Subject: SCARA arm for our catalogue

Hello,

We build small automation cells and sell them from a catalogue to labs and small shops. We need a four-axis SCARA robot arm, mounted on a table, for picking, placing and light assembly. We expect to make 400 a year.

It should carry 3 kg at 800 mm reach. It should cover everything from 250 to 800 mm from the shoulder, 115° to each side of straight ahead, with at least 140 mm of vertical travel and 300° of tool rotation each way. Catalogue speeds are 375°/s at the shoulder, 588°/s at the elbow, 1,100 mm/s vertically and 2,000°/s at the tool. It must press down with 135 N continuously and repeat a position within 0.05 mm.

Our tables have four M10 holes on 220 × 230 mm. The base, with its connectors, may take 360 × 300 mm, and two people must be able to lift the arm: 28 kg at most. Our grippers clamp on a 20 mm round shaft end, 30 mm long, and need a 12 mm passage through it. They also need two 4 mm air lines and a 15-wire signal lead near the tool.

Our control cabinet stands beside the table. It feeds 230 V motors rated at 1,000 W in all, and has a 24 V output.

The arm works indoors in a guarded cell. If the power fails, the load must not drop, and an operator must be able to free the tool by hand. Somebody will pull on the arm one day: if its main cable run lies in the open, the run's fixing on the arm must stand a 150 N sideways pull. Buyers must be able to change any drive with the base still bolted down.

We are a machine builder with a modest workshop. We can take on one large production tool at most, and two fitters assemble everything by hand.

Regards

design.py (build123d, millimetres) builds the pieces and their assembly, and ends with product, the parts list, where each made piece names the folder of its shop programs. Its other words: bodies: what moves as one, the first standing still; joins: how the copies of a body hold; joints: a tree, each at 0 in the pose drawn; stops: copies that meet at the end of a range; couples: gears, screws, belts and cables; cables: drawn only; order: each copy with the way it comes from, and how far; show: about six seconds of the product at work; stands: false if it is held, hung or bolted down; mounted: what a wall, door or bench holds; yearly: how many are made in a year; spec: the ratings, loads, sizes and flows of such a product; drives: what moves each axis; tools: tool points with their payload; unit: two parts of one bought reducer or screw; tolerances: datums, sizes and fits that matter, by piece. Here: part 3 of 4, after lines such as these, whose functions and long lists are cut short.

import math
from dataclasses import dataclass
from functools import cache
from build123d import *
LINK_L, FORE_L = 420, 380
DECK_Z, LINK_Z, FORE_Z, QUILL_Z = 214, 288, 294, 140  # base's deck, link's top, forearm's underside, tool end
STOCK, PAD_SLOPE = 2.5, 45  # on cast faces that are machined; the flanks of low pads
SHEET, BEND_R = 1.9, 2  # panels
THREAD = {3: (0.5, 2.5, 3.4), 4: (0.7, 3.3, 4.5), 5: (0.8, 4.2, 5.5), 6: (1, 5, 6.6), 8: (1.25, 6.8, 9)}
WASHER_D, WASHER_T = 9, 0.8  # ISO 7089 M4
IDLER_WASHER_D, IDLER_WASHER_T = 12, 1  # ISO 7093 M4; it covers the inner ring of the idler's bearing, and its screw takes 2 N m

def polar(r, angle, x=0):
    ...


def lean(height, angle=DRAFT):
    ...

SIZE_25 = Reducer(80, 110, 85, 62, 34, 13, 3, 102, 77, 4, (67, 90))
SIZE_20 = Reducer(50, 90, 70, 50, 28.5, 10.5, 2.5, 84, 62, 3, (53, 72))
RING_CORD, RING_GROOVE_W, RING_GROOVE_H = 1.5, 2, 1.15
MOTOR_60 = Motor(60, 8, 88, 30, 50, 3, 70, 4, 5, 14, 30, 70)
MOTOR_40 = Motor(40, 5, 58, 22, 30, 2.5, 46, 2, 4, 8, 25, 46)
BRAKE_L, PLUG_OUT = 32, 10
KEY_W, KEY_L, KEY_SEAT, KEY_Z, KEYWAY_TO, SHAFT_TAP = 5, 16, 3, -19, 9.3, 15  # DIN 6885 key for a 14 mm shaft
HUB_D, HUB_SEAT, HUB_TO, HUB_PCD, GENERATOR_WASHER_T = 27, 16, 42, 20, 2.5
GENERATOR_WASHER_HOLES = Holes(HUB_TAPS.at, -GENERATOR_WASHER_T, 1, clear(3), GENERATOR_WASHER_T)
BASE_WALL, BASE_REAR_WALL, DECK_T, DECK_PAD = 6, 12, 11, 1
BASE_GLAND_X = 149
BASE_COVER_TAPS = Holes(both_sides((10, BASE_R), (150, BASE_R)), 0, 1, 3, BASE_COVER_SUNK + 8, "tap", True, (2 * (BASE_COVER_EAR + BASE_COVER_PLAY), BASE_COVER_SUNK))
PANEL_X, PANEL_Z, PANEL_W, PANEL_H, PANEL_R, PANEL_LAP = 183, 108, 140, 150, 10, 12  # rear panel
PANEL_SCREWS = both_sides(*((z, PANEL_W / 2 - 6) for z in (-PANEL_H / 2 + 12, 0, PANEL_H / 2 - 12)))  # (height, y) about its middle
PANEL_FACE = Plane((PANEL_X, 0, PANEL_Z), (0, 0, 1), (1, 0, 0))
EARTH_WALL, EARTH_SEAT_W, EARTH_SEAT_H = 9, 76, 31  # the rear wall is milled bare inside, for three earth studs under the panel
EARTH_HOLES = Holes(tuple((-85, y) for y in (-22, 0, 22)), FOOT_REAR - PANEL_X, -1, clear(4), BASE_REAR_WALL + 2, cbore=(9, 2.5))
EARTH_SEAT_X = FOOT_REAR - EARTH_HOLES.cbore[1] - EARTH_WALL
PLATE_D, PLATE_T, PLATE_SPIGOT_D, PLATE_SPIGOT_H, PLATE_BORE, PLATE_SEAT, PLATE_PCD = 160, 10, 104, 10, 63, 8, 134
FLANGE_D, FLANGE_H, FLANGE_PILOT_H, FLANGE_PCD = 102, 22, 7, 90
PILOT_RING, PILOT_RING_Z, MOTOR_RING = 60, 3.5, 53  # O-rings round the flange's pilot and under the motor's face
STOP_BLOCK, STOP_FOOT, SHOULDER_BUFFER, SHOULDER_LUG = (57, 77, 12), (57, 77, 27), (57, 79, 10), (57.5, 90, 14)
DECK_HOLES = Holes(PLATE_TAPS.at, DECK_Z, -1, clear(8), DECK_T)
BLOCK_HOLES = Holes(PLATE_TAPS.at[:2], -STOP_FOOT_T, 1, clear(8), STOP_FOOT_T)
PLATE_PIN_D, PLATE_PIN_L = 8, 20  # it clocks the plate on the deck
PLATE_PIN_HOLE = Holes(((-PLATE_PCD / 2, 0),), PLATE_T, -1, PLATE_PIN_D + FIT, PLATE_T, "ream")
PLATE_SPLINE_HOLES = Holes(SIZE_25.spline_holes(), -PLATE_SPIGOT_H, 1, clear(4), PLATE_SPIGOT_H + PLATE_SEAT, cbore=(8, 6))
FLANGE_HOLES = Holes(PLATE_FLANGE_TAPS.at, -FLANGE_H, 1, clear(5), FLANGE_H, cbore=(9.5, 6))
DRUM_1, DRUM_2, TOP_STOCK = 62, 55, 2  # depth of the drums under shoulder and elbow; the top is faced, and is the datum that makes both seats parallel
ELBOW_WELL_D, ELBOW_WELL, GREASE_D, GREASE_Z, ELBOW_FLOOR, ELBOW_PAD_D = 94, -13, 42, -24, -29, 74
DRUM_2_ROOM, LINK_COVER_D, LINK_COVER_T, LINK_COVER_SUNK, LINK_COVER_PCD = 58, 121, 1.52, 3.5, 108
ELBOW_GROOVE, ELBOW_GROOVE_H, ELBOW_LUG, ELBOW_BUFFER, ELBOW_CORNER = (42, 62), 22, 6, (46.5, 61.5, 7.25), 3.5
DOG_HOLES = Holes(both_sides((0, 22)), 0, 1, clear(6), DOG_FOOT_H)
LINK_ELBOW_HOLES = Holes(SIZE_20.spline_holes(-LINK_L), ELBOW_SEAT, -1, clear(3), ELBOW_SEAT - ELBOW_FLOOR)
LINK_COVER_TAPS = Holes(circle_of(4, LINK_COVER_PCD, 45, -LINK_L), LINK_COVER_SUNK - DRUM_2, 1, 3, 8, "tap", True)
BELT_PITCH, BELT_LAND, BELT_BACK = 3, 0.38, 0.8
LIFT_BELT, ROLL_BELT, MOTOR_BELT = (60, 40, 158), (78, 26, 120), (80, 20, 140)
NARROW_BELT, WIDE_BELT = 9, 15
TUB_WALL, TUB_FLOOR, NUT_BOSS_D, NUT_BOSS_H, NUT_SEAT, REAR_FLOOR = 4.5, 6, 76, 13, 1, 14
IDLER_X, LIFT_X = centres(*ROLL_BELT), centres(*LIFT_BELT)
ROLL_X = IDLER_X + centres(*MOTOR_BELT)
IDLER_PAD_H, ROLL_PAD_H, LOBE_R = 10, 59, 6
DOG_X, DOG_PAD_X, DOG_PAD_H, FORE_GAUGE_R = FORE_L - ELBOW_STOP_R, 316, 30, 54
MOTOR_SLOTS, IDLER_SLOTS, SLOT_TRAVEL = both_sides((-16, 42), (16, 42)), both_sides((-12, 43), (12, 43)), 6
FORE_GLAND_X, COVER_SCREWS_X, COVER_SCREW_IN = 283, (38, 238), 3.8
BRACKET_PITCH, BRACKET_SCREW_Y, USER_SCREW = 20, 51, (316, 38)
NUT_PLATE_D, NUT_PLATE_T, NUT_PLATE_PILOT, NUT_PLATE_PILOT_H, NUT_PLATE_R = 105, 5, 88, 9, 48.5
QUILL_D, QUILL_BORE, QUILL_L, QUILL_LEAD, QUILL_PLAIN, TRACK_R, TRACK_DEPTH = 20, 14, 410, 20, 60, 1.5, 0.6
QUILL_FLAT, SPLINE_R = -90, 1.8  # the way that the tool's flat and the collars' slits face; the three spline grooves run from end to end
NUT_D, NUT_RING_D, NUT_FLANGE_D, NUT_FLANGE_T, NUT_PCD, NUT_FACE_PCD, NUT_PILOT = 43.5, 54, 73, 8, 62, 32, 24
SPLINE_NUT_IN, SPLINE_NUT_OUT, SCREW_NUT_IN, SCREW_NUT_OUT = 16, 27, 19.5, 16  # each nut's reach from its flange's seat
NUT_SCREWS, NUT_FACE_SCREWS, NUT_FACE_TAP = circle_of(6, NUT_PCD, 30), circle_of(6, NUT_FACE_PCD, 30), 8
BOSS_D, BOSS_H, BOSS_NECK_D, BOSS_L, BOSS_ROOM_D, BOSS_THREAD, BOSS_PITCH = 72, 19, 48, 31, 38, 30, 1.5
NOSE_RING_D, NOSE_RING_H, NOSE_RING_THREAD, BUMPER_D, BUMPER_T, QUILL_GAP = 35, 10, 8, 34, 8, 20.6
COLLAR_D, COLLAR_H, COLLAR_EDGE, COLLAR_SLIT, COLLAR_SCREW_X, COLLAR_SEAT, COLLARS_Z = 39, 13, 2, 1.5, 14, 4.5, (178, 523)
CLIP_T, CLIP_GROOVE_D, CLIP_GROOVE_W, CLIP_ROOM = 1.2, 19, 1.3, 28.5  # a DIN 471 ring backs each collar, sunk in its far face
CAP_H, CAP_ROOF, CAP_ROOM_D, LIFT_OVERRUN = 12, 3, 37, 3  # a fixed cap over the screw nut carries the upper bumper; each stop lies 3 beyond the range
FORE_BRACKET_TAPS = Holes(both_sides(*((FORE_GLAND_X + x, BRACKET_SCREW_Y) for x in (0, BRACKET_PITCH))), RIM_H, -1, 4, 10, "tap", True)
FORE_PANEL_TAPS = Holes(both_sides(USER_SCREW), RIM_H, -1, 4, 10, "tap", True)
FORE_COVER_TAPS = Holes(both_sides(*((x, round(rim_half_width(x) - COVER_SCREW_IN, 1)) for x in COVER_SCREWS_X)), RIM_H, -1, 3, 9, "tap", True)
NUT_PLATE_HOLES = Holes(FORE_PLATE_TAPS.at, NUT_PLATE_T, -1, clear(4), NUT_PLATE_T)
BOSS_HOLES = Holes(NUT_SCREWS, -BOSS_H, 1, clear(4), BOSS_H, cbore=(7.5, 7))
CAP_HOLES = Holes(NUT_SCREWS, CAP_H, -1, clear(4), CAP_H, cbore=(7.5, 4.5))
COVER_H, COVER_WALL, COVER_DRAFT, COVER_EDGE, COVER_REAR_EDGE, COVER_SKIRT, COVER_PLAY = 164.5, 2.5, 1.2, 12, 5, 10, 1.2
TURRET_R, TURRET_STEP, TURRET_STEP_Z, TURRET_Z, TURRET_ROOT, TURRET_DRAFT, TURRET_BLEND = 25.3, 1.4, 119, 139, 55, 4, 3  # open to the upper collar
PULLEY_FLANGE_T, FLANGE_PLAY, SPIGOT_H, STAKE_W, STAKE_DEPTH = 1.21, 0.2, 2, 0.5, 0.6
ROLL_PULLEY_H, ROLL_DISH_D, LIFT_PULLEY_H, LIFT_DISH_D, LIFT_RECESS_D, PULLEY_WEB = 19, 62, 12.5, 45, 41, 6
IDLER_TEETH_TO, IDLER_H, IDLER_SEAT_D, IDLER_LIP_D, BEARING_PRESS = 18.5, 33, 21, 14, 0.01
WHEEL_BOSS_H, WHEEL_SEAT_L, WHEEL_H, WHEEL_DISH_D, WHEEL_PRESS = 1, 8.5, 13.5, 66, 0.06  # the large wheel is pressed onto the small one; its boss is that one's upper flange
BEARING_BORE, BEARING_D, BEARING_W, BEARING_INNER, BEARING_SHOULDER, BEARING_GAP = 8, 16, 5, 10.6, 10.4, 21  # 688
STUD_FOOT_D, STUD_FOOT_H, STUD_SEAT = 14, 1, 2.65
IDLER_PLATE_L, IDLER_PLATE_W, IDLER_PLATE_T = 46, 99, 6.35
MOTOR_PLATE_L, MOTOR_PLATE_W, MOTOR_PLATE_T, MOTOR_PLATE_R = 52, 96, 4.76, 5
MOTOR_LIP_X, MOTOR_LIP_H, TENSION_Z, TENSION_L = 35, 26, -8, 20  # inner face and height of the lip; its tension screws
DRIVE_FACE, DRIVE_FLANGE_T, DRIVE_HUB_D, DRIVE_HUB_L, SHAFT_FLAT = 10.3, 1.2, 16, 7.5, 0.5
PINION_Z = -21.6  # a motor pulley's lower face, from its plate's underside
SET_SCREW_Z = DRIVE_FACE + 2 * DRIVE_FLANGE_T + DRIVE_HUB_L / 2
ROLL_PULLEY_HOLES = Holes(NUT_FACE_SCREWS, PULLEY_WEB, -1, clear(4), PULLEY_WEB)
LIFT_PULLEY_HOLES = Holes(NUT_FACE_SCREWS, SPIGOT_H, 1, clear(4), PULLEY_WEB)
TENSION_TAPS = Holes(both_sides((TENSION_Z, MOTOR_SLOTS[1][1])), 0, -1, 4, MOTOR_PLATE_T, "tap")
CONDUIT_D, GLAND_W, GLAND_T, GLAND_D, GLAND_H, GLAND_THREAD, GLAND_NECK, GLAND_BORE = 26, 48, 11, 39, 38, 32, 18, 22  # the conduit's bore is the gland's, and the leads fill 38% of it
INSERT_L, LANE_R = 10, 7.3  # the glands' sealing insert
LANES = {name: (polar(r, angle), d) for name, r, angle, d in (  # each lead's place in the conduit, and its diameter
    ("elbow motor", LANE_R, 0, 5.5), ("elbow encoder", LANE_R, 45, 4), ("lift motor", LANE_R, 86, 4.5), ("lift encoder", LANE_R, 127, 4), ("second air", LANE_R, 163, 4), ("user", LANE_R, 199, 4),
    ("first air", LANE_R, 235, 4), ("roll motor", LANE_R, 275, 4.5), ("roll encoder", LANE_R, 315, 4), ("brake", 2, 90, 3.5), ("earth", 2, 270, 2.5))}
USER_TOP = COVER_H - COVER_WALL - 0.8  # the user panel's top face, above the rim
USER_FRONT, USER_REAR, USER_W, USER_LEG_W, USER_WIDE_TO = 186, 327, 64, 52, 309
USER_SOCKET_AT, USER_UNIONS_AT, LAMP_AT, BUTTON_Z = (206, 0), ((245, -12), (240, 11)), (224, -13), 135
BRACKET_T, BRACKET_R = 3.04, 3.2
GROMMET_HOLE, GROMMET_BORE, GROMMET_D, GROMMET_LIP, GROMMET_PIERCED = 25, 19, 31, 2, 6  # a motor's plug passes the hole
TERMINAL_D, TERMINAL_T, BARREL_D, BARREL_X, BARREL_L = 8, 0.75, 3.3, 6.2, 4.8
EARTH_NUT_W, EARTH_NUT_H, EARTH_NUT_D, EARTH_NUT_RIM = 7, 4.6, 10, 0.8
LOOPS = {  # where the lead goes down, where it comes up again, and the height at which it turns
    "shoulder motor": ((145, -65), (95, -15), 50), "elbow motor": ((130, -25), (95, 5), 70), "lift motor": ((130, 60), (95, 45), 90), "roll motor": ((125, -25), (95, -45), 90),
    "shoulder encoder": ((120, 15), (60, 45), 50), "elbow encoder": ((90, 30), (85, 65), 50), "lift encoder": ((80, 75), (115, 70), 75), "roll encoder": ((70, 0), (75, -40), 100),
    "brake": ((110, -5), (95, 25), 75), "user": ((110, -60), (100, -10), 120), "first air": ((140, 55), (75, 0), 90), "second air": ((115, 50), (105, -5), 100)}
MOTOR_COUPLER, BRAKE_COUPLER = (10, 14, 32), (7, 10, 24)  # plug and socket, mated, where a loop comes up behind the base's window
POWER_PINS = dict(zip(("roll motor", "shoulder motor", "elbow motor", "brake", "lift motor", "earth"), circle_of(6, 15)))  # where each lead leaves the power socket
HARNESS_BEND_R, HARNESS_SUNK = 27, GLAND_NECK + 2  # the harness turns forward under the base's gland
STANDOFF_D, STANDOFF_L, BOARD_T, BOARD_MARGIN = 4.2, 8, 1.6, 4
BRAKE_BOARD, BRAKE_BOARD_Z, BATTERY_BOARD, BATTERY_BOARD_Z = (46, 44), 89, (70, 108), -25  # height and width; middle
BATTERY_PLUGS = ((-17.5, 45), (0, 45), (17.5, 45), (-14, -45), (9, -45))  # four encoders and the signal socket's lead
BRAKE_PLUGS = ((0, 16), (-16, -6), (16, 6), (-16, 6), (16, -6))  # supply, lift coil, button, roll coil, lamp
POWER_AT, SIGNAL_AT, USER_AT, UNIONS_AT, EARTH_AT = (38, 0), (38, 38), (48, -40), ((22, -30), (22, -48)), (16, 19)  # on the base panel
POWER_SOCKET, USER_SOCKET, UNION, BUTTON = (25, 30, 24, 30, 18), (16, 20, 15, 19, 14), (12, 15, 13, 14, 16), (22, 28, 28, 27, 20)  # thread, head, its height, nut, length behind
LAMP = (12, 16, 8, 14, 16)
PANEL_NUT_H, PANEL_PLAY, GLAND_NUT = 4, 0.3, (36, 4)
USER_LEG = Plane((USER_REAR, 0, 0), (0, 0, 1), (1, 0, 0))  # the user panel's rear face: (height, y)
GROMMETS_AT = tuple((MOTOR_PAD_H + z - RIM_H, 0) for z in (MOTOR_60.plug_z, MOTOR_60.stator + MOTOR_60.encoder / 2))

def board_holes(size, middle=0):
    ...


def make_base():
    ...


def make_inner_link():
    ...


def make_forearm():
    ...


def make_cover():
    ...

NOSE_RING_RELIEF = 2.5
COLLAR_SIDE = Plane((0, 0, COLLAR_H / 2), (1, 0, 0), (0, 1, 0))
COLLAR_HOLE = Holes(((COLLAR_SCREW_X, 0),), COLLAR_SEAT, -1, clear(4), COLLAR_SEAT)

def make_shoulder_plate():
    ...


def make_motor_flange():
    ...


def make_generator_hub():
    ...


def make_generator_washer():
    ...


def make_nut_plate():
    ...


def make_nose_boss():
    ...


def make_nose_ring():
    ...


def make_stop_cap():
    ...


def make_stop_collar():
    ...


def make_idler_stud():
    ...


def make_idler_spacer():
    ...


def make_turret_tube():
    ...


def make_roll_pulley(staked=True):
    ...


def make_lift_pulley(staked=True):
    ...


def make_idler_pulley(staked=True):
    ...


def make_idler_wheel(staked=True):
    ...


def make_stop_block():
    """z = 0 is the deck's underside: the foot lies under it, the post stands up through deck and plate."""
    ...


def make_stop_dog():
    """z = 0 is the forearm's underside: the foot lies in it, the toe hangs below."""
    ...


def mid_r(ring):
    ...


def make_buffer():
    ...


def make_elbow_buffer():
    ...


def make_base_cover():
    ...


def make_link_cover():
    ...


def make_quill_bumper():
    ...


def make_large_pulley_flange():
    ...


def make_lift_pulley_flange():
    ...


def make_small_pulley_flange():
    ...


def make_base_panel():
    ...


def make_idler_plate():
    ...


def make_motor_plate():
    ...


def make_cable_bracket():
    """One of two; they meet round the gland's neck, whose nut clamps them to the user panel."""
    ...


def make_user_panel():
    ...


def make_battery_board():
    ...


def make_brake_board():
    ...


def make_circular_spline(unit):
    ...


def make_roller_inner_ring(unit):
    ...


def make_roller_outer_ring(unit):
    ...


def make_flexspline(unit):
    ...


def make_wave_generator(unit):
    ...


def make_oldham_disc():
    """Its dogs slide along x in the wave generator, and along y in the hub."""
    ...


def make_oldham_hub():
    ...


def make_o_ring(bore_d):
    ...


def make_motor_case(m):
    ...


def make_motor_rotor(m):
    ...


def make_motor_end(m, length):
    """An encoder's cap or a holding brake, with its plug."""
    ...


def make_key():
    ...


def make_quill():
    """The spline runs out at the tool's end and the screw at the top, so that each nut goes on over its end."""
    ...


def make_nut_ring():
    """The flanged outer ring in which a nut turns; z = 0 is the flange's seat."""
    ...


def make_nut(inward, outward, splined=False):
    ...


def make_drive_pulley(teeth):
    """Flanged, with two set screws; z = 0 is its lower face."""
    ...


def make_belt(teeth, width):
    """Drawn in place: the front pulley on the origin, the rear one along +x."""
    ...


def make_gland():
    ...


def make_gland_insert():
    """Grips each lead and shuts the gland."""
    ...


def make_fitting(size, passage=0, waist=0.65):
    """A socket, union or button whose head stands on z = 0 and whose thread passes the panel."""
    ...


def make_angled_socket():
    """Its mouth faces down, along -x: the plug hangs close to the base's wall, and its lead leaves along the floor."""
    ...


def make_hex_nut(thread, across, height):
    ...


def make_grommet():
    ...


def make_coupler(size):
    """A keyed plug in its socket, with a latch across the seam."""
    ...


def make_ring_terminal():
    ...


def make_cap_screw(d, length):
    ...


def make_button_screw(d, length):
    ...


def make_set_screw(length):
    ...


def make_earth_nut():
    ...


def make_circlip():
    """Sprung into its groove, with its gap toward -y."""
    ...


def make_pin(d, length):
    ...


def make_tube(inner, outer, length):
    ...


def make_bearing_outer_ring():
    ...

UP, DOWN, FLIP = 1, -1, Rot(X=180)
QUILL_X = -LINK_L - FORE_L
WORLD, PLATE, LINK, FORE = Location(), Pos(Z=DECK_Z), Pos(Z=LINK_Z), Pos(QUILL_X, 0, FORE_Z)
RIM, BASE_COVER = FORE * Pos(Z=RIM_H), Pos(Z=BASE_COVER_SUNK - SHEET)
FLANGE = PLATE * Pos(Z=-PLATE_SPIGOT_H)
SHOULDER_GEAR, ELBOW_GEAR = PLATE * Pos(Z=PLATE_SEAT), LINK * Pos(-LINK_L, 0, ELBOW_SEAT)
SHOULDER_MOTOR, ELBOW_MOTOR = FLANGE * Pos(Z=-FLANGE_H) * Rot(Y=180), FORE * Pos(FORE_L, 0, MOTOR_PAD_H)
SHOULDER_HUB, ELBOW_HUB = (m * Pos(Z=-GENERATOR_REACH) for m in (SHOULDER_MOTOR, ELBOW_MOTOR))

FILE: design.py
LIFT_PLATE, ROLL_PLATE = RIM * Pos(LIFT_X, 0), FORE * Pos(ROLL_X, 0, ROLL_PAD_H)
LIFT_MOTOR, ROLL_MOTOR = (p * Pos(Z=MOTOR_PLATE_T) * Rot(Z=180) for p in (LIFT_PLATE, ROLL_PLATE))
LIFT_PINION, ROLL_PINION = (p * Pos(Z=PINION_Z) * Rot(Z=180) for p in (LIFT_PLATE, ROLL_PLATE))
SPLINE_NUT, SCREW_NUT = FORE * Pos(Z=NUT_SEAT) * FLIP, RIM * Pos(Z=NUT_PLATE_T)
ROLL_WHEEL, LIFT_WHEEL = FORE * Pos(Z=NUT_SEAT + SPLINE_NUT_IN), SCREW_NUT * Pos(Z=-SCREW_NUT_IN - PULLEY_WEB - SPIGOT_H)
BOSS, CAP = FORE * Pos(Z=NUT_SEAT - NUT_FLANGE_T), SCREW_NUT * Pos(Z=NUT_FLANGE_T)
BLOCK, DOG = PLATE * Pos(Z=-DECK_T), FORE * Pos(DOG_X, 0)
SHOULDER_BUFFERS = [LINK * Rot(Z=180 + side * (SHOULDER_LUG[2] + SHOULDER_BUFFER[2])) * Pos(mid_r(SHOULDER_BUFFER), 0, -DRUM_1) for side in (-1, 1)]
ELBOW_BUFFERS = [LINK * Pos(X=-LINK_L) * Rot(Z=side * (ELBOW_LUG + ELBOW_BUFFER[2])) * Pos(mid_r(ELBOW_BUFFER), 0, -ELBOW_GROOVE_H) for side in (-1, 1)]
BUMPERS = (BOSS * Pos(Z=-BOSS_L - NOSE_RING_H - BUMPER_T), CAP * Pos(Z=CAP_H))
COLLARS = (Pos(QUILL_X, 0, COLLARS_Z[0]) * Rot(Z=QUILL_FLAT), Pos(QUILL_X, 0, COLLARS_Z[1] + COLLAR_H) * Rot(Z=QUILL_FLAT) * FLIP)
LIFT_UP = round(BUMPERS[0].position.Z - COLLARS_Z[0] - COLLAR_H, 2)
LIFT_DOWN = round(BUMPERS[1].position.Z + BUMPER_T - COLLARS_Z[1], 2)  # the upper collar sinks through the turret
IDLER_PLATE = FORE * Pos(IDLER_X, 0, IDLER_PAD_H)
STUD = IDLER_PLATE * Pos(Z=IDLER_PLATE_T)
IDLER = STUD * Pos(Z=STUD_SEAT - SPIGOT_H)
BIG_WHEEL = IDLER * Pos(Z=IDLER_TEETH_TO)
IDLER_BEARINGS = (STUD * Pos(Z=STUD_SEAT), STUD * Pos(Z=STUD_SEAT + BEARING_W + BEARING_GAP))
ON_SPIGOT = Pos(Z=SPIGOT_H - PULLEY_FLANGE_T)
IDLER_TOP = IDLER_BEARINGS[1] * Pos(Z=BEARING_W)
BELT_Z = DRIVE_FLANGE_T + DRIVE_FACE / 2
TENSION_TIP = MOTOR_SLOTS[-1][0] + LOBE_R + lean(STOCK - TENSION_Z)
PANEL, USER, LEG = PANEL_FACE.location, RIM * Pos(Z=USER_TOP), RIM * USER_LEG.location
PANEL_OUT = PANEL * Pos(Z=SHEET)
GLANDS = (Pos(BASE_GLAND_X, 0, DECK_Z), USER * Pos(FORE_GLAND_X, 0))
BATTERY_PCB, BRAKE_PCB = PANEL_OUT * Pos(BATTERY_BOARD_Z, 0, -STANDOFF_L) * FLIP, LEG * Pos(BRAKE_BOARD_Z, 0, -STANDOFF_L) * FLIP
USER_SOCKETS = (PANEL_OUT * Pos(*USER_AT), USER * Pos(*USER_SOCKET_AT))
UNIONS = (*(PANEL_OUT * Pos(*p) for p in UNIONS_AT), *(USER * Pos(*p) for p in USER_UNIONS_AT))
POWER, SIGNAL, RELEASE, EARTH = PANEL_OUT * Pos(*POWER_AT), PANEL_OUT * Pos(*SIGNAL_AT), LEG * Pos(BUTTON_Z, 0), PANEL_OUT * Pos(*EARTH_AT)
SIGNAL_LAMP, BEHIND = USER * Pos(*LAMP_AT), Pos(Z=-SHEET) * FLIP
COUPLERS = {name: Pos(*up, z) for name, (_, up, z) in LOOPS.items() if name in POWER_PINS}


def screws(frame, points, z, way=DOWN):
    return [frame * Pos(x, y, z) * (FLIP if way == UP else Location()) for x, y in points]


def seated(frame, holes):
    return screws(frame, holes.at, holes.z + holes.way * (holes.cbore[1] if holes.cbore else 0), holes.way)


# Each earth stud is made fast by one serrated nut, and a second holds its one terminal
BASE_STUDS, ARM_STUD = seated(PANEL, EARTH_HOLES), RIM * Pos(FORE_GLAND_X - BRACKET_PITCH, -BRACKET_SCREW_Y) * FLIP
EARTH_SEATS = (EARTH * BEHIND * Rot(Z=-90), *(stud * Pos(Z=-EARTH_WALL) * FLIP for stud in BASE_STUDS), ARM_STUD * Pos(Z=-BRACKET_T) * FLIP * Rot(Z=180))
TERMINALS = [seat * Pos(Z=EARTH_NUT_H) for seat in EARTH_SEATS]


def ring_seats(unit):
    sunk = RING_GROOVE_H - RING_CORD / 2
    return Pos(Z=sunk), Pos(Z=unit.height - sunk)


SLOT_WASHERS = [*screws(IDLER_PLATE, IDLER_SLOTS, IDLER_PLATE_T), *screws(ROLL_PLATE, MOTOR_SLOTS, MOTOR_PLATE_T), *screws(LIFT_PLATE, MOTOR_SLOTS, MOTOR_PLATE_T)]

if __name__ == "__main__":
    case_60, rotor_60, encoder_60 = make_motor_case(MOTOR_60), make_motor_rotor(MOTOR_60), make_motor_end(MOTOR_60, MOTOR_60.encoder)
    case_40, rotor_40, encoder_40 = make_motor_case(MOTOR_40), make_motor_rotor(MOTOR_40), make_motor_end(MOTOR_40, MOTOR_40.encoder)
    hub, hub_washer, key, nut_ring = make_generator_hub(), make_generator_washer(), make_key(), make_nut_ring()
    oldham_disc, oldham_hub, angled_socket = make_oldham_disc(), make_oldham_hub(), make_angled_socket()
    shoulder_buffer, elbow_buffer, collar, circlip, bumper = make_buffer(), make_elbow_buffer(), make_stop_collar(), make_circlip(), make_quill_bumper()
    motor_plate, brake, large_flange, motor_coupler = make_motor_plate(), make_motor_end(MOTOR_40, BRAKE_L), make_large_pulley_flange(), make_coupler(MOTOR_COUPLER)

    inner_ring, outer_ring, washer, standoff = make_tube(BEARING_BORE, BEARING_INNER, BEARING_W), make_bearing_outer_ring(), make_tube(4.3, WASHER_D, WASHER_T), make_tube(3, STANDOFF_D, STANDOFF_L)
    gland, gland_insert, gland_nut, grommet = make_gland(), make_gland_insert(), make_hex_nut(GLAND_THREAD, *GLAND_NUT), make_grommet()
    terminal, earth_nut = make_ring_terminal(), make_earth_nut()
    user_socket, union = make_fitting(USER_SOCKET), make_fitting(UNION, 4, 0.8)
    large_nut, user_nut, union_nut, button_nut = (make_hex_nut(size[0], size[3], PANEL_NUT_H) for size in (POWER_SOCKET, USER_SOCKET, UNION, BUTTON))
    assembly = Compound(children=[
        WORLD * make_base(),  # Base-1
        BASE_COVER * make_base_cover(),  # Base cover-1
        *[p * make_button_screw(3, 8) for p in screws(BASE_COVER, BASE_COVER_TAPS.at, 0, UP)],  # Base cover screw
        PLATE * make_shoulder_plate(),  # Shoulder plate-1
        *[p * make_cap_screw(8, 20) for p in screws(WORLD, DECK_HOLES.at[2:], DECK_Z - DECK_T, UP)],  # Shoulder plate screw
        PLATE * Pos(*PLATE_PIN_HOLE.at[0], PLATE_T - PLATE_PIN_L) * make_pin(PLATE_PIN_D, PLATE_PIN_L),  # Plate pin-1
        BLOCK * make_stop_block(),  # Stop block-1
        *[p * make_cap_screw(8, 35) for p in seated(BLOCK, BLOCK_HOLES)],  # Stop block screw
        *[p * shoulder_buffer for p in SHOULDER_BUFFERS],  # Buffer
        SHOULDER_GEAR * make_circular_spline(SIZE_25),  # Shoulder circular spline-1
        SHOULDER_GEAR * make_roller_inner_ring(SIZE_25),  # Shoulder bearing inner ring-1
        SHOULDER_GEAR * make_roller_outer_ring(SIZE_25),  # Shoulder bearing outer ring-1
        SHOULDER_GEAR * make_flexspline(SIZE_25),  # Shoulder flexspline-1
        SHOULDER_HUB * make_wave_generator(SIZE_25),  # Shoulder wave generator-1
        SHOULDER_HUB * oldham_disc,  # Shoulder Oldham disc-1
        SHOULDER_HUB * oldham_hub,  # Shoulder Oldham hub-1
        SHOULDER_GEAR * ring_seats(SIZE_25)[0] * make_o_ring(SIZE_25.rings[0]),  # Shoulder spline O-ring-1
        SHOULDER_GEAR * ring_seats(SIZE_25)[1] * make_o_ring(SIZE_25.rings[1]),  # Shoulder brim O-ring-1
        *[p * make_cap_screw(4, 20) for p in seated(PLATE, PLATE_SPLINE_HOLES)],  # Shoulder spline screw
        *[p * make_cap_screw(4, 30) for p in screws(SHOULDER_GEAR, SIZE_25.outer_holes(), SIZE_25.spline_h + 1, UP)],  # Shoulder output screw
        FLANGE * make_motor_flange(),  # Motor flange-1
        FLANGE * Pos(Z=PILOT_RING_Z) * make_o_ring(PILOT_RING),  # Flange O-ring-1
        FLANGE * Pos(Z=-FLANGE_H) * ring_seats(SIZE_25)[0] * make_o_ring(MOTOR_RING),  # Motor O-ring-1
        *[p * make_cap_screw(5, 25) for p in seated(FLANGE, FLANGE_HOLES)],  # Motor flange screw
        SHOULDER_MOTOR * case_60,  # Shoulder motor-1
        SHOULDER_MOTOR * rotor_60,  # Shoulder rotor-1
        SHOULDER_MOTOR * Pos(Z=MOTOR_60.stator) * encoder_60,  # Shoulder encoder-1
        *[p * make_cap_screw(5, 20) for m in (SHOULDER_MOTOR, ELBOW_MOTOR) for p in screws(m, MOTOR_60.holes(), MOTOR_60.flange)],  # Large motor screw
        *[m * Pos(Z=KEY_Z) * key for m in (SHOULDER_MOTOR, ELBOW_MOTOR)],  # Motor key
        *[p * hub for p in (SHOULDER_HUB, ELBOW_HUB)],  # Generator hub
        *[p * hub_washer for p in (SHOULDER_HUB, ELBOW_HUB)],  # Generator washer
        *[p * make_cap_screw(3, 25) for h in (SHOULDER_HUB, ELBOW_HUB) for p in seated(h, GENERATOR_WASHER_HOLES)],  # Generator screw
        *[h * Pos(Z=-GENERATOR_WASHER_T) * FLIP * make_cap_screw(5, 35) for h in (SHOULDER_HUB, ELBOW_HUB)],  # Shaft end screw

        LINK * make_inner_link(),  # Inner link-1
        *[p * elbow_buffer for p in ELBOW_BUFFERS],  # Elbow buffer
        ELBOW_GEAR * make_circular_spline(SIZE_20),  # Elbow circular spline-1
        ELBOW_GEAR * make_roller_inner_ring(SIZE_20),  # Elbow bearing inner ring-1
        ELBOW_GEAR * make_roller_outer_ring(SIZE_20),  # Elbow bearing outer ring-1
        ELBOW_GEAR * make_flexspline(SIZE_20),  # Elbow flexspline-1
        ELBOW_HUB * make_wave_generator(SIZE_20),  # Elbow wave generator-1
        ELBOW_HUB * oldham_disc,  # Elbow Oldham disc-1
        ELBOW_HUB * oldham_hub,  # Elbow Oldham hub-1
        ELBOW_GEAR * ring_seats(SIZE_20)[0] * make_o_ring(SIZE_20.rings[0]),  # Elbow spline O-ring-1
        ELBOW_GEAR * ring_seats(SIZE_20)[1] * make_o_ring(SIZE_20.rings[1]),  # Elbow brim O-ring-1
        *[p * make_cap_screw(3, 20) for p in screws(LINK, LINK_ELBOW_HOLES.at, ELBOW_FLOOR, UP)],  # Elbow spline screw
        *[p * make_cap_screw(3, 25) for p in screws(ELBOW_GEAR, SIZE_20.outer_holes(), SIZE_20.spline_h + 1, UP)],  # Elbow output screw
        LINK * Pos(-LINK_L, 0, LINK_COVER_TAPS.z - LINK_COVER_T) * make_link_cover(),  # Link cover-1
        *[p * make_button_screw(3, 8) for p in screws(LINK, LINK_COVER_TAPS.at, LINK_COVER_TAPS.z - LINK_COVER_T, UP)],  # Link cover screw
        ELBOW_MOTOR * case_60,  # Elbow motor-1
        ELBOW_MOTOR * rotor_60,  # Elbow rotor-1
        ELBOW_MOTOR * Pos(Z=MOTOR_60.stator) * encoder_60,  # Elbow encoder-1

        FORE * make_forearm(),  # Forearm-1
        DOG * make_stop_dog(),  # Stop dog-1
        *[p * make_button_screw(6, 20) for p in seated(DOG, DOG_HOLES)],  # Stop dog screw
        SPLINE_NUT * nut_ring,  # Spline nut bearing-1
        SPLINE_NUT * make_nut(SPLINE_NUT_IN, SPLINE_NUT_OUT, True),  # Spline nut-1
        BOSS * make_nose_boss(),  # Nose boss-1
        *[p * make_cap_screw(4, 30) for p in seated(BOSS, BOSS_HOLES)],  # Nose screw
        BOSS * Pos(Z=-BOSS_L) * make_nose_ring(),  # Nose ring-1
        ROLL_WHEEL * make_roll_pulley(),  # Roll pulley-1
        LIFT_WHEEL * make_lift_pulley(),  # Lift pulley-1
        *[p * make_cap_screw(4, 12) for p in (*seated(ROLL_WHEEL, ROLL_PULLEY_HOLES), *seated(LIFT_WHEEL, LIFT_PULLEY_HOLES))],  # Pulley screw
        IDLER_PLATE * make_idler_plate(),  # Idler plate-1
        STUD * make_idler_stud(),  # Idler stud-1
        *[p * inner_ring for p in IDLER_BEARINGS],  # Idler bearing inner ring
        *[p * outer_ring for p in IDLER_BEARINGS],  # Idler bearing outer ring
        IDLER_BEARINGS[0] * Pos(Z=BEARING_W) * make_idler_spacer(),  # Idler spacer-1
        IDLER * make_idler_pulley(),  # Idler pulley-1
        BIG_WHEEL * make_idler_wheel(),  # Idler wheel-1
        *[p * ON_SPIGOT * large_flange for p in (ROLL_WHEEL, BIG_WHEEL * Pos(Z=WHEEL_BOSS_H))],  # Large pulley flange
        LIFT_WHEEL * ON_SPIGOT * make_lift_pulley_flange(),  # Lift pulley flange-1
        IDLER * ON_SPIGOT * make_small_pulley_flange(),  # Small pulley flange-1
        *[p * washer for p in SLOT_WASHERS],  # Washer
        IDLER_TOP * make_tube(4.3, IDLER_WASHER_D, IDLER_WASHER_T),  # Idler washer-1
        IDLER_TOP * Pos(Z=IDLER_WASHER_T) * make_cap_screw(4, 40),  # Idler screw-1
        *[p * Pos(Z=WASHER_T) * make_cap_screw(4, 16) for p in SLOT_WASHERS[:4]],  # Idler plate screw
        *[p * Pos(Z=WASHER_T) * make_button_screw(4, 12) for p in SLOT_WASHERS[4:]],  # Motor plate screw
        *[p * motor_plate for p in (ROLL_PLATE, LIFT_PLATE)],  # Motor plate
        *[p * Pos(TENSION_TIP + TENSION_L, y, z) * Rot(Y=90) * make_set_screw(TENSION_L) for p in (ROLL_PLATE, LIFT_PLATE) for z, y in TENSION_TAPS.at],  # Tension screw
        *[p * make_cap_screw(4, 10) for m in (ROLL_MOTOR, LIFT_MOTOR) for p in screws(m, MOTOR_40.holes(), MOTOR_40.flange)],  # Small motor screw
        ROLL_MOTOR * case_40,  # Roll motor-1
        ROLL_MOTOR * rotor_40,  # Roll rotor-1
        ROLL_MOTOR * Pos(Z=MOTOR_40.stator) * brake,  # Roll brake-1
        ROLL_MOTOR * Pos(Z=MOTOR_40.stator + BRAKE_L) * encoder_40,  # Roll encoder-1
        LIFT_MOTOR * case_40,  # Lift motor-1
        LIFT_MOTOR * rotor_40,  # Lift rotor-1
        LIFT_MOTOR * Pos(Z=MOTOR_40.stator) * brake,  # Lift brake-1
        LIFT_MOTOR * Pos(Z=MOTOR_40.stator + BRAKE_L) * encoder_40,  # Lift encoder-1
        ROLL_PINION * make_drive_pulley(MOTOR_BELT[1]),  # Roll motor pulley-1
        LIFT_PINION * make_drive_pulley(LIFT_BELT[1]),  # Lift motor pulley-1
        *[p * Rot(Z=a) * Pos(MOTOR_40.shaft / 2 - sunk + 5, 0, SET_SCREW_Z) * Rot(Y=90) * make_set_screw(5) for p in (ROLL_PINION, LIFT_PINION) for a, sunk in ((0, SHAFT_FLAT), (90, 0))],  # Pulley set screw
        ROLL_WHEEL * Pos(Z=(SPIGOT_H + IDLER_TEETH_TO) / 2) * make_belt(ROLL_BELT, WIDE_BELT),  # Roll belt-1
        Pos(QUILL_X + IDLER_X, 0, ROLL_PINION.position.Z + BELT_Z) * make_belt(MOTOR_BELT, NARROW_BELT),  # Roll motor belt-1
        Pos(QUILL_X, 0, LIFT_PINION.position.Z + BELT_Z) * make_belt(LIFT_BELT, NARROW_BELT),  # Lift belt-1
        RIM * make_nut_plate(),  # Nut plate-1
        *[p * make_cap_screw(4, 16) for p in seated(RIM, NUT_PLATE_HOLES)],  # Nut plate screw
        SCREW_NUT * nut_ring,  # Screw nut bearing-1
        SCREW_NUT * make_nut(SCREW_NUT_IN, SCREW_NUT_OUT),  # Screw nut-1
        CAP * make_stop_cap(),  # Stop cap-1
        *[p * make_cap_screw(4, 25) for p in seated(CAP, CAP_HOLES)],  # Nut flange screw
        Pos(QUILL_X, 0, QUILL_Z) * make_quill(),  # Quill-1
        *[p * bumper for p in BUMPERS],  # Quill bumper
        *[p * collar for p in COLLARS],  # Stop collar
        *[p * Pos(Z=CLIP_GROOVE_W - CLIP_T) * Rot(Z=90) * circlip for p in COLLARS],  # Collar circlip
        *[p * make_cap_screw(4, 12) for c in COLLARS for p in seated(c * COLLAR_SIDE.location, COLLAR_HOLE)],  # Collar screw

        *[RIM * Pos(FORE_GLAND_X, 0) * Rot(Z=a) * make_cable_bracket() for a in (0, 180)],  # Cable bracket
        RIM * make_user_panel(),  # User panel-1
        *[p * make_cap_screw(4, 10) for p in (*screws(RIM, FORE_BRACKET_TAPS.at, BRACKET_T), *screws(RIM, FORE_PANEL_TAPS.at, SHEET))],  # Bracket screw
        PANEL * make_base_panel(),  # Base panel-1
        *[p * make_button_screw(4, 8) for p in screws(PANEL, PANEL_SCREWS, SHEET)],  # Base panel screw
        *[p * standoff for p in (*screws(PANEL_OUT, board_holes(BATTERY_BOARD, BATTERY_BOARD_Z), 0, UP), *screws(LEG, board_holes(BRAKE_BOARD, BRAKE_BOARD_Z), 0, UP))],  # Standoff
        BATTERY_PCB * make_battery_board(),  # Battery board-1
        BRAKE_PCB * make_brake_board(),  # Brake board-1
        *[p * make_button_screw(3, 8) for pcb, size in ((BATTERY_PCB, BATTERY_BOARD), (BRAKE_PCB, BRAKE_BOARD)) for p in screws(pcb, board_holes(size), BOARD_T)],  # Board screw
        POWER * angled_socket,  # Power socket-1
        SIGNAL * angled_socket,  # Signal socket-1
        *[p * BEHIND * large_nut for p in (POWER, SIGNAL)],  # Socket nut
        *[p * user_socket for p in USER_SOCKETS],  # User socket
        *[p * BEHIND * user_nut for p in USER_SOCKETS],  # User socket nut
        *[p * union for p in UNIONS],  # Air union
        *[p * BEHIND * union_nut for p in UNIONS],  # Air union nut
        RELEASE * make_fitting(BUTTON, waist=0.92),  # Brake release button-1
        RELEASE * BEHIND * button_nut,  # Button nut-1
        SIGNAL_LAMP * make_fitting(LAMP, waist=0.8),  # Signal lamp-1
        SIGNAL_LAMP * BEHIND * union_nut,  # Lamp nut-1
        *[p * make_button_screw(4, 16) for p in (EARTH, ARM_STUD)],  # Earth screw
        *[p * make_button_screw(4, 20) for p in BASE_STUDS],  # Base earth screw
        *[p * terminal for p in TERMINALS],  # Earth terminal
        *[p * earth_nut for p in (*EARTH_SEATS, *(p * Pos(Z=TERMINAL_T) for p in TERMINALS))],  # Earth nut
        *[p * motor_coupler for name, p in COUPLERS.items() if name != "brake"],  # Motor lead plug
        COUPLERS["brake"] * make_coupler(BRAKE_COUPLER),  # Brake lead plug-1
        *[LEG * Pos(*p) * grommet for p in GROMMETS_AT],  # Grommet
        *[p * gland for p in GLANDS],  # Conduit gland
        *[p * Pos(Z=INSERT_L / 2 - GLAND_NECK) * Rot(Y=a) * gland_insert for p, a in zip(GLANDS, (180, 0))],  # Gland insert
        *[p * Pos(Z=-wall) * FLIP * gland_nut for p, wall in zip(GLANDS, (DECK_T, SHEET + BRACKET_T))],  # Gland nut
        RIM * make_cover(),  # Cover-1
        RIM * Pos(Z=TURRET_Z) * make_turret_tube(),  # Turret tube-1
        *[p * make_button_screw(3, 10) for p in screws(RIM, FORE_COVER_TAPS.at, COVER_WALL)],  # Cover screw
    ])


# ================================================================ The product
def copies(name, first, last=None):
    return [f"{name}-{k}" for k in (range(first, last + 1) if last else range(1, first + 1))]


def one(*names):
    return [f"{name}-1" for name in names]


def spot(frame, x=0, y=0, z=0):
    return [round(v, 2) for v in (frame * Pos(x, y, z)).position]


def made(name, material, finish, **more):
    return {name: {"folder": name.lower().replace(" ", "_"), "material": material, "finish": finish, **more}}


def bought(what, material, finish, grams, **more):
    return {"bought": what, "material": material, "finish": finish, "grams": grams, **more}


def tapped(d, points, z0, z1):
    return [{"male": False, "d": d, "pitch": THREAD[d][0], "from": [round(x, 3), round(y, 3), z0], "to": [round(x, 3), round(y, 3), z1]} for x, y in points]


def fine_thread(male, d, z0, z1):
    return [{"male": male, "d": d, "pitch": 1.5 if d > 22 else 1, "from": [0, 0, z0], "to": [0, 0, z1]}]


def o_ring(bore_d):
    return {"bought": f"ORING {bore_d}x{RING_CORD}", "material": "rubber NBR"}


def reducer(joint, unit, what, grams):
    part = lambda g, **more: bought(what, "alloy steel", "bright steel", g, **more)
    return {f"{joint} circular spline": part(grams[0], threads=tapped(unit.screw, unit.spline_holes(), 0, unit.spline_h)), f"{joint} bearing inner ring": part(grams[1]),
            f"{joint} bearing outer ring": {**part(grams[2]), "finish": "blackened steel"}, f"{joint} flexspline": {**part(grams[3]), "finish": "blackened steel"}, f"{joint} wave generator": part(grams[4]),
            f"{joint} Oldham disc": part(10), f"{joint} Oldham hub": part(58), f"{joint} spline O-ring": o_ring(unit.rings[0]), f"{joint} brim O-ring": o_ring(unit.rings[1])}


def servo(joint, m, what, grams):
    end = {"threads": tapped(5, [(0, 0)], -m.shaft_l, SHAFT_TAP - m.shaft_l)} if m is MOTOR_60 else {}
    return {f"{joint} motor": bought(what, "aluminium", "black paint", grams[0]), f"{joint} rotor": bought(what, "steel", "bright steel", grams[1], **end), f"{joint} encoder": bought(what, "PBT", "black plastic", grams[2])}


def fitting(name, nut, size, what, finish, grams):
    return {name: bought(what, "brass", finish, grams, threads=fine_thread(True, size[0], 0, -size[4])),
            nut: bought(f"panel nut M{size[0]} fine", "brass", "nickel", round(0.008 * PANEL_NUT_H * (0.866 * size[3] ** 2 - 0.785 * size[0] ** 2), 1), threads=fine_thread(False, size[0], 0, PANEL_NUT_H))}


def drive_pulley(teeth, grams):
    holes = [{"male": False, "d": 4, "pitch": 0.7, "from": [*polar(MOTOR_40.shaft / 2, a), SET_SCREW_Z], "to": [*polar(DRIVE_HUB_D / 2, a), SET_SCREW_Z]} for a in (0, 90)]
    return bought(f"timing pulley HTD 3M, {teeth} teeth, 9 mm belt, bore 8, hub {DRIVE_HUB_D}", "aluminium", "aluminium", grams, threads=holes)


def belt(teeth, width):
    return bought(f"timing belt round-tooth HTD 3M, {width} wide, endless, {teeth[2] * BELT_PITCH} long, {teeth[2]} teeth", "rubber", "black rubber", round(teeth[2] * width * 0.0066, 1), flexible=True)


SERVO_400 = "AC servo motor 230 V 400 W, 60 mm frame, 1.27 N m, 5000 rpm, oil seal, 17-bit absolute encoder"
SERVO_BRAKED = "AC servo motor 230 V 100 W, 40 mm frame, 0.32 N m, 5000 rpm, 17-bit absolute encoder, spring-applied brake 24 V 6 W 0.32 N m"
BALL_SCREW = "ball screw spline 20 x 20, hollow shaft 410 long, with rotary screw nut and rotary spline nut on their own bearings"
SILVER, WROUGHT, DC01, MILD, S355 = "#c9cbcd paint", "aluminium 6061-T6", "steel DC01", "mild steel S235", "structural steel S355"
CAST = "aluminium A356"  # the foundry hardens it to T6 before it is milled
# Screws that clamp metal, set screws and the nose ring go in with medium thread locker, the earth studs dry; no join names it
SCREWS = {"Shoulder plate screw": "ISO4762 M8x20", "Shoulder spline screw": "ISO4762 M4x20", "Shoulder output screw": "ISO4762 M4x30", "Motor flange screw": "ISO4762 M5x25",
          "Large motor screw": "ISO4762 M5x20", "Generator screw": "ISO4762 M3x25", "Shaft end screw": "ISO4762 M5x35", "Elbow spline screw": "ISO4762 M3x20",
          "Elbow output screw": "ISO4762 M3x25", "Link cover screw": "ISO7380 M3x8", "Nose screw": "ISO4762 M4x30", "Pulley screw": "ISO4762 M4x12", "Idler screw": "ISO4762 M4x40",
          "Idler plate screw": "ISO4762 M4x16", "Motor plate screw": "ISO7380 M4x12", "Tension screw": f"ISO4026 M4x{TENSION_L}", "Small motor screw": "ISO4762 M4x10",
          "Pulley set screw": "ISO4026 M4x5", "Nut plate screw": "ISO4762 M4x16", "Nut flange screw": "ISO4762 M4x25", "Collar screw": "ISO4762 M4x12", "Bracket screw": "ISO4762 M4x10",
          "Base panel screw": "ISO7380 M4x8", "Board screw": "ISO7380 M3x8", "Earth screw": "ISO7380 M4x16", "Base earth screw": "ISO7380 M4x20", "Cover screw": "ISO7380 M3x10",
          "Stop block screw": "ISO4762 M8x35", "Stop dog screw": "ISO7380 M6x20", "Base cover screw": "ISO7380 M3x8"}

PIECES = {
    **made("Base", CAST, SILVER), **made("Inner link", CAST, SILVER), **made("Forearm", CAST, SILVER), **made("Cover", "ABS V0", "#f8891c plastic"),
    **made("Shoulder plate", WROUGHT, "black anodised aluminium"), **made("Motor flange", WROUGHT, "aluminium"), **made("Nut plate", WROUGHT, "aluminium"),
    **made("Generator hub", "steel C45", "blackened steel"), **made("Generator washer", "steel C45", "blackened steel"),
    **made("Buffer", "TPU", "black rubber"), **made("Elbow buffer", "TPU", "black rubber"), **made("Stop block", "steel C45", "blackened steel"), **made("Stop dog", "alloy steel 42CrMo4", "blackened steel"),
    **made("Base cover", "aluminium 5052-H32", "aluminium"), **made("Link cover", "aluminium 5052-H32", "aluminium"), **made("Stop cap", WROUGHT, "aluminium"), **made("Turret tube", WROUGHT, "black anodised aluminium"),
    **made("Nose boss", WROUGHT, "aluminium", threads=fine_thread(False, BOSS_THREAD, -BOSS_L, -BOSS_H - 2)),
    **made("Nose ring", "PA6", "black plastic", threads=fine_thread(True, BOSS_THREAD, NOSE_RING_RELIEF, NOSE_RING_THREAD)),
    **made("Quill bumper", "rubber NBR", "black rubber"), **made("Stop collar", "steel C45", "blackened steel"),
    **made("Roll pulley", WROUGHT, "aluminium", set=True), **made("Lift pulley", WROUGHT, "aluminium", set=True),
    **made("Idler pulley", "steel C45", "blackened steel", set=True), **made("Idler wheel", WROUGHT, "aluminium", set=True),
    **made("Large pulley flange", DC01, "zinc steel"), **made("Lift pulley flange", DC01, "zinc steel"), **made("Small pulley flange", DC01, "zinc steel"),
    **made("Idler stud", "steel C45", "blackened steel"), **made("Idler spacer", "steel C45", "blackened steel"),
    **made("Idler plate", MILD, "zinc steel"), **made("Motor plate", MILD, "zinc steel"), **made("Cable bracket", MILD, "zinc steel"),
    **made("User panel", S355, "black paint"), **made("Base panel", DC01, "black paint"), **made("Battery board", "FR4", "green plastic"), **made("Brake board", "FR4", "green plastic"),
    **reducer("Shoulder", SIZE_25, "strain wave reducer, hat unit 25 with crossed roller bearing and Oldham coupling, 80 to 1, 82 N m", (250, 330, 440, 130, 115)),
    **reducer("Elbow", SIZE_20, "strain wave reducer, hat unit 20 with crossed roller bearing and Oldham coupling, 50 to 1, 33 N m", (140, 200, 260, 75, 68)),
    **servo("Shoulder", MOTOR_60, SERVO_400, (900, 300, 90)), **servo("Elbow", MOTOR_60, SERVO_400, (900, 300, 90)),
    **servo("Roll", MOTOR_40, SERVO_BRAKED, (310, 90, 45)), **servo("Lift", MOTOR_40, SERVO_BRAKED, (310, 90, 45)),
    "Roll brake": bought(SERVO_BRAKED, "steel", "black paint", 200), "Lift brake": bought(SERVO_BRAKED, "steel", "black paint", 200),
    "Quill": bought(BALL_SCREW, "bearing steel", "bright steel", 495),
    "Screw nut": bought(BALL_SCREW, "bearing steel", "bright steel", 290, threads=tapped(4, NUT_FACE_SCREWS, -SCREW_NUT_IN, NUT_FACE_TAP - SCREW_NUT_IN)),
    "Spline nut": bought(BALL_SCREW, "bearing steel", "bright steel", 310, threads=tapped(4, NUT_FACE_SCREWS, -SPLINE_NUT_IN, NUT_FACE_TAP - SPLINE_NUT_IN)),
    "Screw nut bearing": bought(BALL_SCREW, "bearing steel", "bright steel", 230), "Spline nut bearing": bought(BALL_SCREW, "bearing steel", "bright steel", 230),
    "Roll motor pulley": drive_pulley(MOTOR_BELT[1], 11), "Lift motor pulley": drive_pulley(LIFT_BELT[1], 38),
    "Roll belt": belt(ROLL_BELT, WIDE_BELT), "Roll motor belt": belt(MOTOR_BELT, NARROW_BELT), "Lift belt": belt(LIFT_BELT, NARROW_BELT),
    "Idler bearing inner ring": {"bought": "BEARING 688"}, "Idler bearing outer ring": {"bought": "BEARING 688"},
    "Motor key": bought(f"parallel key DIN 6885 A {KEY_W} x {KEY_W} x {KEY_L}", "steel C45", "bright steel", 3),
    "Plate pin": bought(f"hardened dowel pin {PLATE_PIN_D} m6 x {PLATE_PIN_L}, steel, ISO 8734", "bearing steel", "bright steel", 7.8),
    "Flange O-ring": o_ring(PILOT_RING), "Motor O-ring": o_ring(MOTOR_RING),
    "Washer": {"bought": "ISO7089 M4"}, "Standoff": {"bought": f"STANDOFF M3x{STANDOFF_L}"},
    "Idler washer": bought(f"large or penny washer ISO7093 M4, {IDLER_WASHER_D} x {IDLER_WASHER_T}, zinc steel", "mild steel", "zinc steel", 0.77),
    "Earth nut": bought("serrated flange nut M4, class 8, zinc plated", "steel, class 8", "zinc steel", 1.46, threads=tapped(4, [(0, 0)], 0, EARTH_NUT_H)),
    "Collar circlip": bought(f"shaft circlip DIN 471 {QUILL_D} x {CLIP_T}, groove {CLIP_GROOVE_D} x {CLIP_GROOVE_W}", "spring steel", "blackened spring steel", 1.3),
    "Motor lead plug": bought("inline cable plug with its socket, 6 pins, 250 V 9 A, keyed and latched", "PA6", "white plastic", 5),
    "Brake lead plug": bought("inline cable plug with its socket, 3 pins, 60 V 3 A, keyed and latched", "PA6", "white plastic", 2),
    **fitting("Power socket", "Socket nut", POWER_SOCKET, "angled circular panel socket M25, 24 pins, 250 V 10 A, keyed, screened, earth pin leading", "nickel", 85),
    **fitting("Signal socket", "Socket nut", POWER_SOCKET, "angled circular panel socket M25, 26 pins, 60 V 3 A, keyed, screened", "nickel", 80),
    **fitting("User socket", "User socket nut", USER_SOCKET, "circular panel socket M16, 15 pins, 30 V 1 A, keyed, with dust cap and a plug-in back", "black plastic", 18),
    **fitting("Air union", "Air union nut", UNION, "push-in bulkhead union M12 for 4 mm tube, 10 bar", "black plastic", 12),
    **fitting("Brake release button", "Button nut", BUTTON, "panel push button 22 mm, momentary, with guard, 24 V 3 A", "black plastic", 28),
    **fitting("Signal lamp", "Lamp nut", LAMP, "panel indicator lamp 12 mm, LED 24 V 0.5 W", "black plastic", 8),
    "Conduit gland": bought(f"swivel conduit gland M32 x 1.5 with square flange, for {CONDUIT_D} mm conduit", "PA6", "black plastic", 48, threads=fine_thread(True, GLAND_THREAD, 0, -GLAND_NECK)),
    "Earth terminal": bought("crimp ring terminal M4, bare, 0.5-1.5 mm2", "copper", "tin", 0.6),
    "Gland insert": bought(f"slit sealing insert {GLAND_BORE} x {INSERT_L} for {len(LANES)} leads", "rubber", "black rubber", 3),
    "Gland nut": bought(f"gland lock nut M32 x 1.5, {GLAND_NUT[0]} across flats, {GLAND_NUT[1]} high", "brass", "nickel", 11, threads=fine_thread(False, GLAND_THREAD, 0, GLAND_NUT[1])),

    "Grommet": bought(f"rubber grommet, blind, slit, for a {GROMMET_HOLE} mm hole, {GROMMET_HOLE} x {GROMMET_BORE}, 2 mm panel", "rubber", "black rubber", 3),
    **{name: {"bought": size} for name, size in SCREWS.items()},
}

# ---- Cables
X, Y, Z = (1, 0, 0), (0, 1, 0), (0, 0, 1)
ARCH_STRAIGHT_Z, ARCH_TOP = 535, (-242, 786)


def back(way):
    return tuple(-v for v in way)


def in_base(x, y, z, way):
    return ["base", spot(WORLD, x, y, z), way]


def overhead(a=0, b=0):
    """Up from the base's gland, over the arch and down into the forearm's; a toward the arch's middle, b sideways."""
    return [["base", spot(GLANDS[0], -a, b, -HARNESS_SUNK), Z], ["base", spot(GLANDS[0], -a, b, GLAND_H), Z], in_base(BASE_GLAND_X - a, b, ARCH_STRAIGHT_Z, Z),
            ["inner link", [ARCH_TOP[0], b, ARCH_TOP[1] - a], back(X)], ["forearm", spot(GLANDS[1], a, b, GLAND_H), back(Z)], ["forearm", spot(GLANDS[1], a, b, -HARNESS_SUNK), back(Z)]]


def lane(name):
    """A lead's way in the harness, from the bend under the deck on."""
    a, b = (round(v, 2) for v in LANES[name][0])
    return [["base", spot(GLANDS[0], -HARNESS_BEND_R, b, a - HARNESS_SUNK - HARNESS_BEND_R), X], *overhead(a, b)]


def bight(start, end, z, way=DOWN):
    """A half circle from one upright run to the next; it hangs from the height z, or stands on it."""
    across = Vector(end) - Vector(start)
    middle = Vector(start) + across / 2
    return [in_base(*start, z, (0, 0, way)), in_base(middle.X, middle.Y, z + way * across.length / 2, [round(v, 2) for v in across.normalized()]), in_base(*end, z, (0, 0, -way))]


def looped(name):
    return [*bight(*LOOPS[name]), *lane(name)]


def in_forearm(x, y, z, way):
    """A point by its height above the rim."""
    return ["forearm", spot(RIM, x, y, z), way]


def motor_plug(motor, m, z):
    return spot(motor, -m.side / 2 - PLUG_OUT, 0, z)


def from_panel(place, size, x=0, y=0):
    return ["base", spot(place, x, y, -size[4]), back(X)]


def from_battery(k):
    return ["base", spot(BATTERY_PCB, *BATTERY_PLUGS[k], BOARD_T + 6), back(X)]


def at_brake_board(k, way):
    return ["forearm", spot(BRAKE_PCB, *BRAKE_PLUGS[k], BOARD_T + 6), way]


def at_terminal(k, outward, body="base"):
    """A terminal's barrel; outward is 1 where the lead leaves it and -1 where it arrives."""
    return [body, spot(TERMINALS[k], BARREL_X + BARREL_L, 0, BARREL_D / 2), [round(outward * v) for v in Plane(TERMINALS[k]).x_dir]]


def cable(d, finish, *through):
    return {"d": d, "finish": finish, "through": [[body, list(at), list(way)] for body, at, way in through]}


ENCODER_60, BRAKE_40, ENCODER_40 = MOTOR_60.stator + MOTOR_60.encoder / 2, MOTOR_40.stator + BRAKE_L / 2, MOTOR_40.stator + BRAKE_L + MOTOR_40.encoder / 2
POWER_LEAD, SIGNAL_LEAD = "orange rubber", "green rubber"


def to_elbow(k, z):
    height = GROMMETS_AT[k][0]
    return [in_forearm(FORE_GLAND_X + 6, 0, height + 32, back(Z)), in_forearm(USER_REAR - 6, 0, height, X), ["forearm", motor_plug(ELBOW_MOTOR, MOTOR_60, z), X]]


def beside_lift_motor(side, z):
    """Past the roll motor, and into one of the lift motor's plugs from the side."""
    return [in_forearm(ROLL_X - 10, side * 34, MOTOR_PLATE_T + z, back(X)), ["forearm", spot(LIFT_MOTOR, -MOTOR_40.side / 2 - PLUG_OUT / 2, -side * 8, z), (0, -side, 0)]]


def plugged(name, d, finish, *onward):
    """A service loop from the power socket to a plug behind the base's window, and the lead from there."""
    length = (BRAKE_COUPLER if name == "brake" else MOTOR_COUPLER)[2]
    return [cable(d, finish, from_panel(POWER, POWER_SOCKET, *POWER_PINS[name]), *bight(*LOOPS[name])), cable(d, finish, ["base", spot(COUPLERS[name], z=length), Z], *onward)]


def to_arm(name, finish, *onward):
    return plugged(name, LANES[name][1], finish, *lane(name), *onward)


def earth_bend(k, outward):
    """Between one of the base's studs and the room in front of it, under the battery board."""
    y = at_terminal(k, outward)[1][1]
    return [at_terminal(k, outward), in_base(EARTH_SEAT_X - 17, y, 44, (-outward, 0, 0))][::outward]


# The controller's cabinet holds the drives, the supplies and the two-channel stop circuit. That brakes all axes with their motors, closes the brakes, and only then removes the torque;
#   without mains, relays are to short the motors' windings. Each drive trips on its motor's overload.
# Rails: 230 V three-phase from each of four servo drives (400 W: 2.8 A, 8.4 A peak; 100 W: 1.1 A, 3.3 A peak), 24 V 0.6 A and the brake output 24 V 0.6 A from a relay's contact,
#   all through the power socket (10 A a pin; 20 of its 24 pins are used); 5 V 0.6 A for the encoders through the signal socket; 3.6 V from the battery board's four cells.
# Motor and encoder leads are screened, thin-walled robot cable. A motor lead's screen takes its plug's fifth pin, an encoder lead's passes the battery board; both end on their socket's shell.
# Shoulder motor: drive 1, 4 x 0.5 mm2, in the base. Elbow motor: drive 2, 4 x 0.5 mm2. Lift motor: drive 3, 4 x 0.25 mm2. Roll motor: drive 4, 4 x 0.25 mm2.
# Encoders: each drive's feedback input, signal socket, battery board J5, then J1 to J4, 3 pairs of 0.08 mm2 (5 V, data, cell).
# Brakes: brake output, 24 V and 0 V, 3 x 0.2 mm2, to brake board J1; J2 to the lift's coil, J4 to the roll's, J3 (JST XH; the others are PH) to the release button, J5 to the lamp.
# User socket to user socket 15 x 0.08 mm2; two air tubes 4 x 2.5.
# Earth, 1.5 mm2: from the power socket to the base, and from studs of their own there to the base panel and to the cable bracket, all on bare metal; each motor by its fourth core.
#   The inner link holds nothing live, and touches the earthed base and forearm through the reducers.
# The harness is built on the bench with its conduit and glands, and changed as one: every lead ends in a plug, a push-in union or a ring terminal, and the plugs pass the glands' holes and nuts one by one.
CABLES = [
    cable(CONDUIT_D, "black plastic", *overhead()[1:-1]),
    *plugged("shoulder motor", LANES["elbow motor"][1], POWER_LEAD, ["base", motor_plug(SHOULDER_MOTOR, MOTOR_60, MOTOR_60.plug_z), back(X)]),
    *to_arm("elbow motor", POWER_LEAD, *to_elbow(0, MOTOR_60.plug_z)),
    *to_arm("lift motor", POWER_LEAD, in_forearm(FORE_GLAND_X - 6, 16, 100, (-0.3, 0.3, -1)), *beside_lift_motor(1, MOTOR_40.plug_z)),
    *to_arm("roll motor", POWER_LEAD, in_forearm(FORE_GLAND_X + 1, -5, 55, back(Z)), ["forearm", motor_plug(ROLL_MOTOR, MOTOR_40, MOTOR_40.plug_z), back(X)]),
    cable(4, SIGNAL_LEAD, from_battery(3), *bight(*LOOPS["shoulder encoder"]), *bight(LOOPS["shoulder encoder"][1], (75, -25), 105, UP), ["base", motor_plug(SHOULDER_MOTOR, MOTOR_60, ENCODER_60), back(X)]),
    cable(4, SIGNAL_LEAD, from_battery(0), *looped("elbow encoder"), *to_elbow(1, ENCODER_60)),
    cable(4, SIGNAL_LEAD, from_battery(1), *looped("lift encoder"), in_forearm(ROLL_X + 15, 4, 108, back(X)), ["forearm", motor_plug(LIFT_MOTOR, MOTOR_40, ENCODER_40), back(X)]),
    cable(4, SIGNAL_LEAD, from_battery(2), *looped("roll encoder"), in_forearm(FORE_GLAND_X + 4, -3, 110, back(Z)), ["forearm", motor_plug(ROLL_MOTOR, MOTOR_40, ENCODER_40), back(X)]),
    cable(5, SIGNAL_LEAD, from_panel(SIGNAL, POWER_SOCKET), in_base(140, -55, 115, back(Z)), [*from_battery(4)[:2], X]),
    *to_arm("brake", "grey rubber", at_brake_board(0, X)),
    cable(3, "grey rubber", at_brake_board(1, back(X)), in_forearm(FORE_GLAND_X - 16, -28, MOTOR_PLATE_T + BRAKE_40, (-1, -0.3, 0)), *beside_lift_motor(-1, BRAKE_40)),
    cable(3, "grey rubber", at_brake_board(3, back(X)), ["forearm", motor_plug(ROLL_MOTOR, MOTOR_40, BRAKE_40), back(X)]),
    cable(2.5, "grey rubber", at_brake_board(2, back(X)), in_forearm(FORE_GLAND_X + 10, 3, BUTTON_Z - 13, Z), ["forearm", spot(RELEASE, 0, 0, -BUTTON[4]), X]),
    cable(2.5, "grey rubber", at_brake_board(4, back(X)), in_forearm(ROLL_X + 20, -20, 112, back(X)), ["forearm", spot(SIGNAL_LAMP, z=-LAMP[4]), Z]),
    cable(4, "black rubber", from_panel(USER_SOCKETS[0], USER_SOCKET), *looped("user"), in_forearm(ROLL_X + 10, 0, 114, back(X)), ["forearm", spot(USER_SOCKETS[1], z=-USER_SOCKET[4]), Z]),
    cable(4, "blue plastic", from_panel(UNIONS[0], UNION), *looped("first air"), in_forearm(FORE_GLAND_X - 20, -9, 124, back(X)), ["forearm", spot(UNIONS[2], z=-UNION[4]), Z]),
    cable(4, "blue plastic", from_panel(UNIONS[1], UNION), *looped("second air"), in_forearm(FORE_GLAND_X - 24, 8, 122, back(X)), ["forearm", spot(UNIONS[3], z=-UNION[4]), Z]),
    cable(2.5, "yellow rubber", from_panel(POWER, POWER_SOCKET, *POWER_PINS["earth"]), in_base(50, 45, 70, back(Z)), *earth_bend(2, -1)),
    cable(2.5, "yellow rubber", at_terminal(0, 1), in_base(164, -43, PANEL_Z + EARTH_AT[0], back(X)), in_base(55, -70, 95, back(Z)), *earth_bend(3, -1)),
